# Round full-rim eyeglasses

## Who and why
Adults who wear glasses all day want a round frame with bold rims, but sides so slim that they almost disappear beside the face. Opticians will sell it as a premium product. Finish and fit matter more than the lowest cost.

## Goals
- Round lenses, full rims, matte black. No screws visible from ahead.
- Sides no thicker than 2 mm, from 25 mm behind the hinge to the ear.
- Mass with lenses: 30 g at most.
- Each side stays at the angle where it is left.
- Folds, in either order, into a case measuring 155 x 60 x 40 mm inside.

## Fit
- Lenses 44 to 54 mm wide, with 18 to 24 mm between them.
- Heads 148 to 155 mm wide, held with 0.5 to 1.5 N on each side.
- Tops of the ears 95 to 120 mm behind the bridge.

## Loads and duty
- Put on and taken off about ten times a day.
- Each side takes 1.5 N outward at its far end without a lasting set.

## Environment and standards
- Skin, sweat and rain; storage up to 55 °C.
- ISO 12870, including 5 N on one lens with the other clamped, 500 flexing cycles and the limit on nickel release.

## Must mate with
- Stock plano lenses, 1.6 mm thick, curved to a radius of 131 mm.
- Opticians' edging machines, which cut a 110° bevel. An optician must be able to change the lenses.

## Volume
- 6,000 pairs a year.

Processes and suppliers are open.

---

## What the slim sides demand

The hardest line in the brief is the 2 mm side. Its far end lies about 125 mm behind the hinge, and 1.5 N pushes it outward there.

A plastic side fails at once. At 25 mm behind the hinge, a 2 mm round rod sees 1.5 N × 100 mm / 0.785 mm³ = 190 MPa, several times what cellulose acetate carries. So the sides are hard stainless wire, 1.6 mm thick. The wire leaves its holder 105 mm from the far end, which gives 1.5 × 105 / 0.402 = 390 MPa. Hard 301 yields near 1,000 MPa.

## Bold rims within 30 g

Steel rims would match the sides. A lens groove needs about 3 mm of depth, so a rim 2 mm wide has a section of 6 mm². Two rims, about 300 mm long together, weigh 14 g. With 7 g of lenses and 8 g of sides, that makes 29 g before there is a bridge, a hinge or a nose pad.

Acetate is about a sixth as heavy, takes a matte finish and can be warmed to change a lens. The front is therefore acetate, 4.1 mm deep and about 2 mm wide at its narrowest.

## Getting the hinge load past the acetate

The hinge pivot sits 1.8 mm inboard of the end piece, and the side stops against that piece's edge. Spreading the side pulls on the pivot with up to 1.5 × 126 / 1.8 = 105 N. A hinge sunk into acetate would put this pull into a plastic that creeps and softens near 70 °C.

Instead, a 0.7 mm plate of hard 301 strip covers the brow and turns back at both corners to carry the hinges. Even with the full 133 mm lever on its narrowest height, 5 mm, the end piece sees 1.5 × 133 / 0.41 = 490 MPa.

Above the eyes, plate and acetate are about 2.5 mm high and bend together under at most 1.5 × 137 = 205 N mm. By stiffness (193 and 2 GPa; 0.7 and 3.5 mm deep) the plate takes 44%, or 440 MPa, and the acetate 23 MPa. The lower rim, left out here, relieves both.

## Fixing steel to a plastic that moves

Glue would hold the two rigidly while acetate grows far more than steel. Screws from ahead would show. So four tapped bosses are laser welded behind the plate, and M1.4 screws enter from the back.

The 2.5 mm bosses run in slots 2.6 mm high. The outer slots leave 0.24 mm each way for growth. From 20 to 55 °C the acetate outgrows the steel by about 0.18 mm at the outer bosses, which leaves a little for damp.

The heads clamp 2.9 mm of acetate over bosses only 2.6 mm long. With equal lengths, a small scatter would let the head stop on the boss and leave the front loose.

## Holding the lenses

Each eye has a groove 0.6 mm deep that matches the 110° bevel and follows the lens's curve. The lens is 0.06 mm larger all round than the groove. It snaps into the warmed rim and comes out the same way. A split rim with a closing screw would add parts to both rims for nothing.

## Hinge and block

The wire, plate and front already spring, so a spring hinge isn't needed. A plain hinge has one 1.2 mm knuckle in a 1.25 mm fork. Its screw draws the 0.75 mm upper knuckle down, and the friction should hold the side at any angle.

The hinge block is 3 x 5 mm and tapers to a 2.1 mm neck. Butt welding the wire would soften it where it bends most. It sits 5 mm deep in a socket instead, swaged at the neck and welded only at its tip.

## Ear and nose

The ear bend starts 108 mm behind the bridge, turns 46.5° and is rolled inward behind the ear. Flattening the wire itself to a 5.7 mm paddle would leave 2.01 / 5.7 = 0.35 mm, a blade against the skin. A nylon paddle is moulded over the wire, which is coined to 3.1 x 0.64 mm so that the paddle can't turn.

Clear acetate wedges, splayed 25°, rest on the nose. Pads on metal arms could be adjusted, but would need fixings in the narrow nasal rims. I accept fixed pads.

## Processes at 6,000 pairs

- **Front:** milled from both sides of an 11 mm acetate tablet, because its curve makes it 10 mm deep. This wastes sheet but needs no mould or press tool. Inside corners stay round.
- **Plate:** blanked, rolled and bent. Hard strip needs a generous corner, here 2.8 mm inside, four times the thickness.
- **Bosses:** turned from bar.
- **Front knuckles:** blanked from strip and drilled.
- **Blocks:** metal injection moulded, then slotted, drilled and tapped. Taper, knuckles and slanted grooves would take many milling set-ups.
- **Wires:** cut, coined and bent on a wire former.
- **Paddles:** one mould cavity takes either wire.
- **Nose pads:** routed from sheet.
- **Bought:** edged lenses; plate screws M1.4 x 2.2 with 4 mm heads; hinge screws M1.4 x 3.6 with a plain shank.

## Order of assembly

1. Weld bosses and front knuckles to the plate in a jig.
2. Join wires and blocks.
3. Lacquer the metal, with threads and knuckle faces masked, then mould on the paddles.
4. Fuse the pads into the front with acetone.
5. Lower the plate over the front, push it back into its step and drive the four screws.
6. Warm the rims and snap in the lenses.
7. Slide on the sides, drive the hinge screws with thread lock, and align.

All welding and coating is done before the acetate joins the metal.

## Check against the brief

- **Lenses and gap:** met; 49 mm and 21 mm. The groove follows the stock curve of 131 mm and the edger's 110° bevel.
- **Side thickness:** met; 1.6 mm wire from 19 mm behind the hinge seam.
- **Mass:** met; 26 g.
- **Look:** met; matte black, with screws hidden from ahead. The lenses are round but not circular, 49 x 43 mm.
- **Ear position:** met; 108 mm as made, and bending the wire again covers 95 to about 121 mm. The paddle starts 14 mm behind the bend, which can therefore move back to about 108 + 13 = 121 mm along the sloping wire. A paddle starting at 9 mm would stop it near 116 mm, 4 mm short. The price is bare wire behind the ear: 14 mm as made, and about 27 mm with the bend at 95 mm.
- **Grip:** to be tested; estimated at about 1 N.
- **1.5 N without set:** to be tested, with ten wearings a day. By the sums above the hard steel stays at half of yield or less, but the welds soften small spots of the end piece. Acetate that creeps in all-day wear also passes load to the plate, which alone above the eyes would see 205 / 0.204 = 1,000 MPa, about its yield. How much the creep and the lower rim change its share has to be worked out before release.
- **Staying at any angle:** to be tested.
- **Case:** met if the left side folds first; the frame is then about 137 x 47 x 30 mm. **Missed** the other way round: the left side stops near 70° and stands about 46 mm deep. The inward roll of the ear bends causes this. They must be rolled less; how much has to be worked out, and it may cost some hold behind the ears.
- **5 N on a lens:** to be tested. Just past its middle the bridge sees 5 × 38 = 190 N mm, which plate and acetate share; the acetate carries about 11 MPa.
- **Flexing, nickel, sweat, rain, 55 °C and the rest of ISO 12870:** to be tested.
- **Lens change:** to be tested. The rim is warmed and the lens pushed out, but the steel plate holds the upper rim, so the lower rim must do most of the stretching.
- **Cost:** not costed.

Other weak spots: the sides drop 13° from square to the front, more than the usual 4 to 10°. This brings wires that start at the brow below eye level at the ears, but a prescription must allow for the tilt. Acetate creeps under the screw heads, so they may need retightening. The paddle's mouth leaves a 0.35 mm step on the wire.

The lesser roll of the ear bends is not in the model that follows, and holds up its release, as does the plate's share of the load above the eyes.

design.py (build123d, millimetres) builds the pieces and their assembly, and ends with product, the parts list, where each made piece names the folder of its shop programs. Its other words: bodies: what moves as one, the first standing still; joins: how the copies of a body hold; joints: a tree, each at 0 in the pose drawn; stops: copies that meet at the end of a range; order: each copy with the way it comes from, and how far; show: about six seconds of the product at work; yearly: how many are made in a year; spec: the ratings, loads, sizes and flows of such a product.

FILE: design.py
from math import asin, cos, degrees, radians, sqrt, tan

from build123d import *


# Front: X across, Y rearward from the face of the bridge, Z up from the middle of the eyes
FACE_R = 380  # curve of the face in plan; straight from top to bottom
RIM_FACE, RIM_DEPTH = 0.1, 4.2  # face and back of the rims, below the plate's face
RIM_ROUND, CORNER_R = 0.5, 0.8
EYE_X, EYE_W, EYE_TOP, EYE_BOTTOM = 35, 47.4, 20.8, -21.2
EYE_WAIST, EYE_CROWN = 4, 3.5  # height of the eye's widest line, and X of its highest point
EYE_FULL = (0.85, 1, 0.8, 0.85)  # fullness of its quarters, from the upper outer one over the top; 0.7 is an ellipse
SEAM_Z, SEAM_GAP = 10.6, 0.2  # where the plate ends on the rims
END_X, END_TOP = 66, 17.2
BROW = [(0, 17), (4, 16.7), (7.5, 16.3), (10, 16.8), (14, 18.7), (21, 21.3), (36, 23.4), (54, 21), (END_X, END_TOP)]
KEYHOLE = [(0, 12.3), (3.5, 11.9), (5.6, 10.6), (6, 9.3), (5.7, 8)]
RIM = [(END_X, SEAM_Z - 0.2), (64, 9.2), (62.7, 6.8), (61.8, 1), (57.6, -11.2), (48.5, -20),
       (35, -23.6), (21, -19.8), (11, -10), (6.8, 1), KEYHOLE[-1]]

# Lenses
LENS_R, LENS_T, SEAT_DEPTH = 131, 1.6, 2.9  # plano lenses of base 4
LENS_BACK = sqrt(LENS_R ** 2 - (EYE_W / 2) ** 2)  # from the seat to the centre of the lens's sphere
GROOVE, BEVEL = 0.6, 110  # V-groove for the 110 degree bevel of an optician's edger; it follows the lens's sphere
LENS_GRIP = 0.06  # the lens is this much larger all round, and stretches the rim
WRAP = degrees(asin(EYE_X / FACE_R))  # each lens is turned with the face
STRETCH = 1 / cos(radians(WRAP))  # so it is this much wider than the eye looks from ahead

# Nose pads, flush with the rims' nasal edges; PAD is the crest's height along the pad
PAD_X, PAD_Z, PAD_SLANT, PAD_R = 8.1, -3.6, 19.5, 38  # the middle of that edge, its slant and its curve
PAD_W, PAD_SPLAY, PAD_ROUND = 3.3, 25, 0.4  # the face opens rearward with the flank of the nose
PAD = [(-10, 0.4), (-4, 3.4), (2.5, 4.4), (6, 3), (9.5, 0.4)]
PAD_FOOT, PAD_PLAY = 0.6, 0.05  # the foot stands in a pocket of the rim

# Brow plate and its fixing
PLATE_T = 0.7  # hard-rolled strip, which springs with the temples
BEND_X, BEND_R = 65.2, 4 * PLATE_T  # hard strip cracks in a tighter corner
END_LENGTH, END_Z = 8.2, 13.3  # end piece, from the bend to the hinge seam
TOE_IN, DROP = 2.5, 13  # the wires run inward, and the temples downward from the front
BOSS_D, BOSS_L, BOSS_CHAMFER, BOSS_Z, BOSSES = 2.5, 2.6, 0.2, 13, (-61, -9, 9, 61)
BOSS_HOLE, SWELL = 2.6, 0.004  # the holes locate the plate, and are slots by what acetate grows with heat and damp
SEAT_ROUND, CLAMPED = 1, 2.9  # acetate under a screw's head; the boss ends short of it, so that the screw, set to 0.03 N m, clamps the front
THREAD, PITCH, SLOT_W = 1.4, 0.3, 0.3  # M1.4 spectacle thread
PLATE_SCREW_L, PLATE_HEAD_D, HEAD_H = 2.2, 4, 0.5

# Hinge and temple: X outward from the wire, Y along it from the hinge seam
BLOCK_W, BLOCK_H, BLOCK_ROUND, BLOCK_L, TAPER_L = 3, 5, 0.6, 12.8, 6.5
NECK_D, SOCKET_L = 2.1, 5  # the taper ends in a socket, as a butt weld would soften the wire
RIBS, RIB_START, RIB_PITCH, RIB_SLANT, RIB_GAP, RIB_DEPTH = 5, 5.5, 1.85, 45, 0.6, 0.25
KNUCKLE_D, KNUCKLE_TOP, KNUCKLE_BOTTOM, KNUCKLE_GAP, PIVOT_D = 3, 1.6, -2.2, 0.3, 1.45
FORK_Z, FORK_W, LEAF_T, LEAF_L = -0.4, 1.25, 1.2, 4.4  # the screw draws the thin upper knuckle down on the middle one
HINGE_SCREW_L, HINGE_SHANK, HINGE_HEAD_D = 3.6, 1.6, 2  # the hard middle knuckle turns, oiled, on the plain shank
INSIDE = BLOCK_W / 2 - PLATE_T  # inner face of the end piece
PIVOT = Vector(INSIDE - KNUCKLE_GAP - KNUCKLE_D / 2, -KNUCKLE_GAP - KNUCKLE_D / 2)
CROSS = 1  # both pivots are aligned to lean to the wearer's right, so that the right temple folds over the left
WIRE_D, WIRE_RUN, WIRE_TAIL = 1.6, 79, 29
FLAT_L, FLAT_W, FLAT_T, FLAT_RUN = 5, 1.96 * WIRE_D, 0.4 * WIRE_D, 1.2 * WIRE_D  # the coined end keys the paddle
EAR_R, EAR_BEND, EAR_ROLL = 12, 46.5, 39  # the ear bend is rolled inward about the wire
PADDLE_L, PADDLE_W, PADDLE_FLARE, PADDLE_TWIST = 30, 5.7, 8, 48  # from the ear bend to the middle of the round end
PADDLE_T, TIP_T, MOUTH_D, MOUTH_AT, ROOT_AT = 2.5, 1.8, 2.3, 14, 15  # moulded over the wire, and so thicker than a coined end; the ear bend can be moved back as far as the mouth
GRIPS, GRIP_PITCH, GRIP_R = 5, 0.75, 0.2
LAND = 0.03  # left beside the full rounds of neck, wire and paddle
FOLD = {1: 81.25, -1: 81.65}  # until the paddle meets the front

SIDES = (1, -1)  # the wearer's left, then right
LEAN, LIFT = 6.5, 23.2


def depth(x, below=0):
    """Y of the face at x, or of a layer so far below it."""
    return FACE_R - sqrt((FACE_R - below) ** 2 - x ** 2)


CORNER = Vector(BEND_X, depth(BEND_X, PLATE_T + BEND_R))  # centre of the plate's bend
SWEEP = degrees(asin(BEND_X / (FACE_R - PLATE_T - BEND_R)))  # of the face, from the bridge to that bend


def lens_frame(side):
    return Pos(side * EYE_X, depth(EYE_X, SEAT_DEPTH)) * Rot(Z=side * WRAP) * Rot(X=90)


def on_face(x, z, below):
    """On a layer below the face, with Z pointing rearward and square to it."""
    return Pos(x, depth(x, below), z) * Rot(Z=degrees(asin(x / (FACE_R - below)))) * Rot(X=-90)


def boss_frame(x):
    return on_face(x, BOSS_Z, PLATE_T)


def pad_frame(side):
    """Under the pad's foot, with Y down along the rim's nasal edge."""
    return on_face(side * PAD_X, PAD_Z, RIM_DEPTH - PAD_FOOT) * Rot(Z=-side * PAD_SLANT)


def temple_frame(side):
    return Pos(side * (CORNER.X + BEND_R - INSIDE), CORNER.Y, END_Z) * Rot(X=-DROP) * Pos(Y=END_LENGTH) * Rot(Y=-CROSS)


def pivot_frame(side):
    return temple_frame(side) * Pos(side * PIVOT.X, PIVOT.Y)


def neck(side):
    """The mouth of the socket, in the block."""
    return Pos(Y=BLOCK_L + TAPER_L) * Rot(Z=side * TOE_IN)


def wire_frame(side):
    return temple_frame(side) * neck(side) * Pos(Y=-SOCKET_L) * Rot(Y=side * EAR_ROLL + CROSS)


def tail(side):
    """At the end of the ear bend, in the wire: X along the paddle, and Z square to its flat."""
    ear = wire_path().edges().filter_by(GeomType.CIRCLE)[0]
    return Plane(ear @ 1, x_dir=ear % 1, z_dir=(side, 0, 0)).location * Rot(X=-side * PADDLE_TWIST)


def layer(near, far):
    """All that lies between two depths below the face."""
    with BuildPart() as shell:
        with BuildSketch():
            with Locations((0, FACE_R)):
                Circle(FACE_R - near)
                Circle(FACE_R - far, mode=Mode.SUBTRACT)
        extrude(amount=EYE_W, both=True)
    return shell.part


def eye(grow=0, stretch=1):
    """The panto shape of one opening."""
    x, top, bottom = (EYE_W / 2 + grow) * stretch, EYE_TOP + grow, EYE_BOTTOM - grow
    ends = [(x, EYE_WAIST), (EYE_CROWN, top), (-x, EYE_WAIST), (0, bottom)]
    corners = [(x, top), (-x, top), (-x, bottom), (x, bottom)]
    with BuildSketch() as opening:
        with BuildLine():
            quarters = [Bezier(ends[k], corners[k], ends[(k + 1) % 4], weights=[1, full, 1], mode=Mode.PRIVATE)
                        for k, full in enumerate(EYE_FULL)]
            Spline([quarter @ (k / 8) for quarter in quarters for k in range(8)], periodic=True)
        make_face()
    return opening.sketch


def outline():
    """The front as seen from ahead."""
    with BuildSketch() as shape:
        with BuildLine():
            for half in (BROW, KEYHOLE):
                Spline([(-x, z) for x, z in half[:0:-1]] + half)
            for side in SIDES:
                Line([(side * x, z) for x, z in (BROW[-1], RIM[0])])
                Spline([(side * x, z) for x, z in RIM])
        make_face()
        fillet(shape.vertices(), CORNER_R)
        with Locations((EYE_X, 0)):
            opening = add(eye(), mode=Mode.SUBTRACT)
        mirror(opening, Plane.YZ, mode=Mode.SUBTRACT)
    return shape.sketch


def ridge(grip=0, count=48):
    """Points round the groove's root from its bottom, on the lens's sphere, each with its outward direction."""
    edge = eye(GROOVE + grip, STRETCH).edge()
    for at in ((k / count + 0.75) % 1 for k in range(count)):
        p, out = edge @ at, (edge % at).cross(Vector(0, 0, 1))
        yield p + (0, 0, sqrt(LENS_R ** 2 - p.length ** 2) - LENS_BACK), out


def bevel(grip=0):
    """The double cone that groove and lens share."""
    root = list(ridge(grip))
    ahead, behind = ([Vector(p.X, p.Y, z) - out * abs(z - p.Z) / tan(radians(BEVEL / 2)) for p, out in root] for z in (RIM_DEPTH, -RIM_DEPTH))
    rings = (behind, [p for p, _ in root], ahead)
    return Solid.make_loft([Wire(Edge.make_spline(ring, periodic=True, parameters=list(range(len(root) + 1)))) for ring in rings], ruled=True)


def boss_slot(x):
    """From and to, in X: the boss leans with the face, and the acetate grows about its middle."""
    return sorted((x * (1 - BOSS_L / FACE_R - SWELL), x * (1 + SWELL)))


def pad_foot():
    with BuildSketch() as foot:
        with Locations((PAD_W, -PAD[-1][0])):
            RectangleRounded(2 * PAD_W, PAD[-1][0] - PAD[0][0], CORNER_R, align=(Align.MAX, Align.MIN))
    return foot.sketch


def head_seat():
    with BuildPart() as seat:
        Cylinder(PLATE_HEAD_D / 2 + SEAT_ROUND, 2 * SEAT_ROUND, align=(Align.CENTER, Align.CENTER, Align.MIN))
        fillet(seat.edges().sort_by(Axis.Z)[0], SEAT_ROUND)
    return seat.part


def handed(piece, side):
    return piece if side > 0 else mirror(piece, Plane.YZ)


def make_front():
    with BuildPart() as front:
        with BuildSketch(Plane.XZ):
            add(outline())
        extrude(amount=-4 * RIM_DEPTH)
        add(layer(RIM_FACE, RIM_DEPTH), mode=Mode.INTERSECT)
        fillet(front.faces().filter_by(GeomType.CYLINDER).edges(), RIM_ROUND)
        # step for the brow plate, and the lens grooves
        add(layer(-1, PLATE_T).split(Plane.XY.offset(SEAM_Z)), mode=Mode.SUBTRACT)
        groove = add(lens_frame(1) * bevel(), mode=Mode.SUBTRACT)
        mirror(groove, Plane.YZ, mode=Mode.SUBTRACT)
        # pockets for the pads
        with BuildSketch(pad_frame(1)):
            offset(pad_foot(), PAD_PLAY)
        pocket = extrude(amount=RIM_DEPTH, mode=Mode.SUBTRACT)
        mirror(pocket, Plane.YZ, mode=Mode.SUBTRACT)
        # slots for the bosses and seats for the screw heads
        with BuildSketch(Plane.XZ):
            for start, end in map(boss_slot, BOSSES):
                with Locations(((start + end) / 2, BOSS_Z)):
                    SlotCenterToCenter(end - start, BOSS_HOLE)
        extrude(amount=-4 * RIM_DEPTH, mode=Mode.SUBTRACT)
        with Locations([boss_frame(x) * Pos(Z=CLAMPED) for x in BOSSES]):
            add(head_seat(), mode=Mode.SUBTRACT)
    return front.part


def make_brow_plate():
    hem, turn = SEAM_Z + SEAM_GAP, CORNER.Y - 0.8 * BEND_R
    top, bottom = ((temple_frame(1) * Pos(Z=z)).position for z in (BLOCK_H / 2, -BLOCK_H / 2))
    with BuildPart() as blank:
        with BuildSketch(Plane.XZ):
            add(outline())
            split(bisect_by=Plane.ZX.offset(hem))
        extrude(amount=-4 * RIM_DEPTH)
        with BuildSketch(Plane.YZ.offset(END_X - CORNER_R)):  # end piece
            with BuildLine():
                edge = Polyline((turn, END_TOP), (0, END_TOP), (0, hem), (turn, hem), (bottom.Y, bottom.Z), (top.Y, top.Z))
                SagittaArc(edge @ 0, edge @ 1, -0.4)
            make_face()
        end = extrude(amount=2 * BLOCK_W)
        mirror(end, Plane.YZ)
    with BuildPart() as plate:
        with BuildSketch():
            with BuildLine():
                CenterArc((0, FACE_R), FACE_R, -90 - SWEEP, 2 * SWEEP)
                bend = CenterArc(CORNER, BEND_R + PLATE_T, SWEEP - 90, 90 - SWEEP)
                leg = PolarLine(bend @ 1, 2 * END_LENGTH, direction=bend % 1)
                mirror([bend, leg], Plane.YZ)
                offset(amount=PLATE_T, side=Side.LEFT)
            make_face()
        extrude(amount=EYE_W)
        add(blank.part, mode=Mode.INTERSECT)
    return plate.part


def make_boss():
    """Either end may be the foot, whose chamfer takes the weld."""
    with BuildPart() as boss:
        with BuildSketch():
            Circle(BOSS_D / 2)
        extrude(amount=BOSS_L)
        chamfer(boss.edges().filter_by(GeomType.CIRCLE), BOSS_CHAMFER)
        Hole(THREAD / 2)
    return boss.part


def make_screw(length, head_d):
    with BuildPart() as screw:
        with BuildSketch():
            Circle(head_d / 2)
        extrude(amount=HEAD_H)
        fillet(screw.edges().sort_by(Axis.Z)[-1], HEAD_H / 3)
        with Locations((0, 0, HEAD_H)):
            Box(head_d, SLOT_W, HEAD_H, mode=Mode.SUBTRACT)
        with BuildSketch():
            Circle(THREAD / 2)
        extrude(amount=-length)
    return screw.part


def make_lens(side):
    with BuildPart() as lens:
        with Locations((0, 0, -LENS_BACK)):
            Sphere(LENS_R + LENS_T / 2, rotation=(90, 0, 0))
            Sphere(LENS_R - LENS_T / 2, rotation=(90, 0, 0), mode=Mode.SUBTRACT)
        add(bevel(LENS_GRIP), mode=Mode.INTERSECT)
    return handed(lens.part, side)


def make_nose_pad(side):
    with BuildPart() as pad:
        with BuildSketch(Plane.YZ):
            with BuildLine():
                crest = Spline([(-along, PAD_FOOT + high) for along, high in PAD])
                Polyline(crest @ 1, (-PAD[-1][0], 0), (-PAD[0][0], 0), crest @ 0)
            make_face()
        extrude(amount=PAD_W)
        # the nasal face carries on the rim's edge, and then splays
        with BuildSketch(Plane.XZ):
            Polygon((0, 0), (PAD_R, 0), (PAD_R, 2 * PAD_W), ((2 * PAD_W - PAD_FOOT) * tan(radians(PAD_SPLAY)), 2 * PAD_W), (0, PAD_FOOT), align=None)
        revolve(axis=Axis((PAD_R, 0, 0), (0, 0, 1)), mode=Mode.INTERSECT)
        with BuildSketch():
            add(pad_foot())
        extrude(amount=2 * PAD_W, mode=Mode.INTERSECT)
        fillet(pad.faces().filter_by(GeomType.EXTRUSION).edges(), PAD_ROUND)
    return handed(pad.part, side)


def make_front_hinge():
    """The middle knuckle, on a foot that is welded inside the end piece."""
    with BuildPart() as leaf:
        with BuildSketch():
            with Locations(PIVOT):
                Circle(KNUCKLE_D / 2)
            with Locations((INSIDE, PIVOT.Y + KNUCKLE_D / 2)):
                Rectangle(LEAF_T, LEAF_L, align=Align.MAX)
            make_hull()
            with Locations(PIVOT):
                Circle(PIVOT_D / 2, mode=Mode.SUBTRACT)
        extrude(amount=LEAF_T / 2, both=True)
    return leaf.part


def block_body(skin=0):
    """The block and its taper down to the neck, less a skin."""
    with BuildPart() as body:
        for y in (0, BLOCK_L):
            with BuildSketch(Plane.XZ.offset(-y)):
                RectangleRounded(BLOCK_W - 2 * skin, BLOCK_H - 2 * skin, BLOCK_ROUND - skin)
        with BuildSketch(neck(1) * Rot(X=90)):
            RectangleRounded(NECK_D - 2 * skin, NECK_D - 2 * skin, NECK_D / 2 - LAND - skin)
        loft(ruled=True)
    return body.part


def make_hinge_block(side, machined=True):
    core = block_body(RIB_DEPTH)
    with BuildPart() as block:
        add(block_body())
        # slanted grooves, which wrap round the outer edges
        with BuildSketch(Plane.YZ.offset(BLOCK_W / 2)):
            with Locations([(RIB_START + k * RIB_PITCH, 0) for k in range(RIBS)]):
                Rectangle(RIB_GAP, 2 * BLOCK_H, rotation=RIB_SLANT)
        extrude(amount=-0.4 * BLOCK_W, mode=Mode.SUBTRACT)
        add(core)
        # two knuckles, the lower one tapped
        with BuildSketch(Plane.XY.offset(KNUCKLE_BOTTOM)):
            with Locations(PIVOT):
                Circle(KNUCKLE_D / 2)
            with Locations((PIVOT.X + KNUCKLE_D / 2, KNUCKLE_D)):
                Rectangle(BLOCK_W / 2, KNUCKLE_D, align=Align.MAX)
            make_hull()
        extrude(amount=KNUCKLE_TOP - KNUCKLE_BOTTOM)
        if machined:
            with Locations((0, 0, FORK_Z)):
                Box(4 * KNUCKLE_D, 2 * KNUCKLE_D, FORK_W, align=(Align.CENTER, Align.MAX, Align.MIN), mode=Mode.SUBTRACT)
            with Locations(PIVOT):
                Cylinder(THREAD / 2, BLOCK_H, mode=Mode.SUBTRACT)
                Cylinder(PIVOT_D / 2, BLOCK_H, align=(Align.CENTER, Align.CENTER, Align.MIN), mode=Mode.SUBTRACT)
            with Locations(neck(1) * Rot(X=90)):
                Cylinder(WIRE_D / 2, 2 * SOCKET_L, mode=Mode.SUBTRACT)
    return handed(block.part, side)


def wire_path():
    with BuildLine(Plane.YZ) as path:
        run = Line((0, 0), (WIRE_RUN, 0))
        ear = CenterArc((WIRE_RUN, -EAR_R), EAR_R, 90, -EAR_BEND)
        PolarLine(ear @ 1, WIRE_TAIL - FLAT_L - FLAT_RUN, -EAR_BEND)
    return Wire(path.line.edges())


def make_temple_wire(side):
    flat = Plane(tail(1) * Pos(WIRE_TAIL - FLAT_L, 0) * Rot(Y=90))
    with BuildPart() as wire:
        with BuildSketch(Plane.XZ):
            Circle(WIRE_D / 2)
        sweep(path=wire_path())
        # the coined end
        for at, thick, wide, corner in ((-FLAT_RUN, WIRE_D, WIRE_D, WIRE_D / 2 - LAND), (0, FLAT_T, FLAT_W, LAND), (FLAT_L, FLAT_T, FLAT_W, LAND)):
            with BuildSketch(flat.offset(at)):
                RectangleRounded(thick, wide, corner)
        loft(ruled=True)
    return handed(wire.part, side)


def make_paddle(cored=True):
    with BuildPart() as paddle:
        with BuildSketch():
            with BuildLine():
                tip = CenterArc((PADDLE_L, 0), PADDLE_W / 2, -90 - PADDLE_FLARE, 180 + 2 * PADDLE_FLARE)
                flank = TangentArc(tip @ 1, (ROOT_AT, PADDLE_T / 2), tangent=tip % 1)
                mirror(flank, Plane.XZ)
                Line((ROOT_AT, PADDLE_T / 2), (ROOT_AT, -PADDLE_T / 2))
            make_face()
        extrude(amount=PADDLE_T / 2, both=True)
        fillet(paddle.edges().filter_by(GeomType.CIRCLE), PADDLE_T / 2 - LAND)
        # the root tapers down to the wire
        with Locations(Plane.YZ.offset(MOUTH_AT)):
            Cone(MOUTH_D / 2, PADDLE_T / 2 - LAND / 2, ROOT_AT - MOUTH_AT, align=(Align.CENTER, Align.CENTER, Align.MIN))
        # it thins over the wire's coined end, and has grip grooves on both faces
        thinning = (PADDLE_T - TIP_T) / 2 / (PADDLE_L - WIRE_TAIL + FLAT_L + FLAT_RUN)
        for side in SIDES:
            split(bisect_by=Plane((PADDLE_L, 0, side * TIP_T / 2), z_dir=(thinning, 0, side)), keep=Keep.BOTTOM)
        with Locations(Plane.XZ * Pos(PADDLE_L, 0)):
            with GridLocations(GRIP_PITCH, TIP_T, GRIPS, 2):
                Cylinder(GRIP_R, PADDLE_W, mode=Mode.SUBTRACT)
        if cored:
            add(tail(1).inverse() * make_temple_wire(1), mode=Mode.SUBTRACT)
    return paddle.part


STAND = Pos(Z=LIFT) * Rot(X=LEAN)

if __name__ == "__main__":
    boss, leaf, paddle = make_boss(), make_front_hinge(), make_paddle()
    plate_screw, hinge_screw = make_screw(PLATE_SCREW_L, PLATE_HEAD_D), make_screw(HINGE_SCREW_L, HINGE_HEAD_D)
    assembly = Compound(children=[
        STAND * make_front(),  # Front-1
        STAND * make_brow_plate(),  # Brow plate-1
        STAND * lens_frame(1) * make_lens(1),  # Left lens-1
        STAND * lens_frame(-1) * make_lens(-1),  # Right lens-1
        STAND * pad_frame(1) * make_nose_pad(1),  # Left nose pad-1
        STAND * pad_frame(-1) * make_nose_pad(-1),  # Right nose pad-1
        *[STAND * boss_frame(x) * boss for x in BOSSES],  # Boss
        *[STAND * boss_frame(x) * Pos(Z=CLAMPED) * plate_screw for x in BOSSES],  # Plate screw
        *[STAND * temple_frame(s) * Pos(Z=FORK_Z + LEAF_T / 2) * Rot(Y=90 - 90 * s) * leaf for s in SIDES],  # Front hinge
        STAND * temple_frame(1) * make_hinge_block(1),  # Left hinge block-1
        STAND * temple_frame(-1) * make_hinge_block(-1),  # Right hinge block-1
        *[STAND * pivot_frame(s) * Pos(Z=KNUCKLE_TOP) * hinge_screw for s in SIDES],  # Hinge screw
        STAND * wire_frame(1) * make_temple_wire(1),  # Left temple wire-1
        STAND * wire_frame(-1) * make_temple_wire(-1),  # Right temple wire-1
        *[STAND * wire_frame(s) * tail(s) * paddle for s in SIDES],  # Paddle
    ])


def way(frame, *direction):
    return tuple((STAND * frame * Pos(*direction)).position - (STAND * frame).position)


def hinge(name, side, block, n):
    frame = pivot_frame(side)
    return {"name": name, "type": "hinge", "on": "frame", "moves": f"{name} temple", "at": tuple((STAND * frame).position),
            "axis": way(frame, 0, 0, side), "range": [0, FOLD[side]], "holds_by": [block, f"Front hinge-{n}"]}


def thread(male, start, end):
    return [{"male": male, "d": THREAD, "pitch": PITCH, "from": start, "to": end}]


def knuckle_thread(side):
    return thread(False, [side * PIVOT.X, PIVOT.Y, FORK_Z], [side * PIVOT.X, PIVOT.Y, KNUCKLE_BOTTOM])


STEEL, SPRING_STEEL, BLACK = "stainless steel 304", "stainless spring steel 301", "#2c2b2d paint"
BEHIND = way(Pos(), 0, 1, 0)
BOSS_COPIES, PLATE_SCREWS = ([f"{name}-{n + 1}" for n in range(len(BOSSES))] for name in ("Boss", "Plate screw"))
PADS, LENSES = ["Left nose pad-1", "Right nose pad-1"], ["Left lens-1", "Right lens-1"]
TEMPLES = [("left", 1, "Left hinge block-1", "Left temple wire-1", 1), ("right", -1, "Right hinge block-1", "Right temple wire-1", 2)]
LENS = {"material": "allyl resin CR-39", "finish": "clear", "grams": 3.6}

product = {
    "name": "Round eyeglasses with a metal brow",
    "yearly": 6000,

    "pieces": {
        "Front": {"folder": "front", "material": "acetate", "finish": "#2c2b2d plastic"},
        "Brow plate": {"folder": "brow_plate", "material": SPRING_STEEL, "finish": BLACK},
        "Left lens": {"bought": "plano spectacle lens, base 4, anti-reflection coated, edged to the left rim", **LENS},
        "Right lens": {"bought": "plano spectacle lens, base 4, anti-reflection coated, edged to the right rim", **LENS},
        "Left nose pad": {"folder": "left_nose_pad", "material": "acetate", "finish": "clear"},
        "Right nose pad": {"folder": "right_nose_pad", "material": "acetate", "finish": "clear"},
        "Boss": {"folder": "boss", "material": STEEL, "finish": BLACK, "threads": thread(False, [0, 0, BOSS_L], [0, 0, 0])},
        "Front hinge": {"folder": "front_hinge", "material": SPRING_STEEL, "finish": BLACK},
        "Left hinge block": {"folder": "left_hinge_block", "material": STEEL, "finish": BLACK, "threads": knuckle_thread(1)},
        "Right hinge block": {"folder": "right_hinge_block", "material": STEEL, "finish": BLACK, "threads": knuckle_thread(-1)},
        "Left temple wire": {"folder": "left_temple_wire", "material": SPRING_STEEL, "finish": BLACK},
        "Right temple wire": {"folder": "right_temple_wire", "material": SPRING_STEEL, "finish": BLACK},
        "Paddle": {"folder": "paddle", "material": "PA6", "finish": "#2c2b2d plastic"},
        "Plate screw": {"bought": f"spectacle screw M1.4 x {PLATE_SCREW_L:g}, wide head, thread lock", "material": STEEL, "finish": "blackened steel",
                        "threads": thread(True, [0, 0, 0], [0, 0, -PLATE_SCREW_L])},
        "Hinge screw": {"bought": f"spectacle hinge screw M1.4 x {HINGE_SCREW_L:g}, plain shank, thread lock", "material": STEEL, "finish": "blackened steel",
                        "threads": thread(True, [0, 0, -HINGE_SHANK], [0, 0, -HINGE_SCREW_L])},
    },
    "bodies": {"frame": ["Front-1"],
               **{f"{name} temple": [block, wire, f"Paddle-{n}", f"Hinge screw-{n}"] for name, _, block, wire, n in TEMPLES}},
    "joins": [
        *[[part, "Brow plate-1", "weld"] for part in (*BOSS_COPIES, "Front hinge-1", "Front hinge-2")],  # by laser in a jig: no filler, and the strip stays hard
        *[[wire, block, "crimp"] for _, _, block, wire, _ in TEMPLES],  # the neck is swaged cold onto the wire
        *[[wire, block, "weld"] for _, _, block, wire, _ in TEMPLES],  # laser seams through both walls at the wire's tip, where it doesn't bend
        *[[f"Paddle-{n}", wire, "overmould"] for _, _, _, wire, n in TEMPLES],
        *[[pad, "Front-1", "glue"] for pad in PADS],  # fused with acetone
        *[[lens, "Front-1", "snap"] for lens in LENSES],  # the warmed rim stretches over the bevel and stays tight
    ],
    "joints": [hinge(name, side, block, n) for name, side, block, _, n in TEMPLES],
    "stops": [stop for name, side, block, _, n in TEMPLES for stop in (
        {"joint": name, "at": 0, "between": [block, "Brow plate-1"]},  # set by bending the end piece at alignment
        {"joint": name, "at": FOLD[side], "between": [f"Paddle-{n}", "Front-1"]})],
    "order": [
        {"group": "brow", "steps": [
            {"put": ["Brow plate-1"]},
            {"put": BOSS_COPIES, "from": BEHIND, "travel": 20},
            *[{"put": [f"Front hinge-{n}"], "from": [-side, 0, 0], "travel": 3} for _, side, _, _, n in TEMPLES]]},
        *[{"group": name, "steps": [
            {"put": [wire]},
            {"put": [block], "from": way(wire_frame(side), 0, -1, 0), "travel": 10},
            {"put": [f"Paddle-{n}"], "from": way(wire_frame(side) * tail(side), 1, 0, 0), "travel": 30}]} for name, side, block, wire, n in TEMPLES],
        {"put": ["Front-1"]},
        {"put": PADS, "from": BEHIND, "travel": 15},
        {"put": ["@brow"], "path": [way(Pos(), 0, -BOSS_L - 0.5, 0), way(Pos(), 0, 0, 25)]},  # down over the front, then back into its step
        *[{"put": [screw], "from": way(boss_frame(x), 0, 0, 1), "travel": 20} for screw, x in zip(PLATE_SCREWS, BOSSES)],
        {"put": LENSES, "from": BEHIND, "travel": 15},
        *[step for name, side, _, _, n in TEMPLES for step in (
            {"put": [f"@{name}"], "from": way(temple_frame(side), 0, 1, 0), "travel": 15},
            {"put": [f"Hinge screw-{n}"], "from": way(temple_frame(side), 0, 0, 1), "travel": 15})],
    ],
    "show": [{"move": {"left": FOLD[1]}, "seconds": 1.5}, {"move": {"right": FOLD[-1]}, "seconds": 1.5},
             {"move": {"right": 0}, "seconds": 1.5}, {"move": {"left": 0}, "seconds": 1.5}],
    "spec": {"use": "held, outdoor",
             "drop_mm": 1500, "grams": 26, "size": [137, 139, 47],
             "loads": [*[{"joint": name, "newtons": 1.5} for name, *_ in TEMPLES],  # grip on the head
                       {"on": "Front-1", "newtons": 5, "way": [0, 0, -1], "at": tuple((STAND * Pos(0, RIM_DEPTH / 2, BROW[0][1])).position)}]},
}
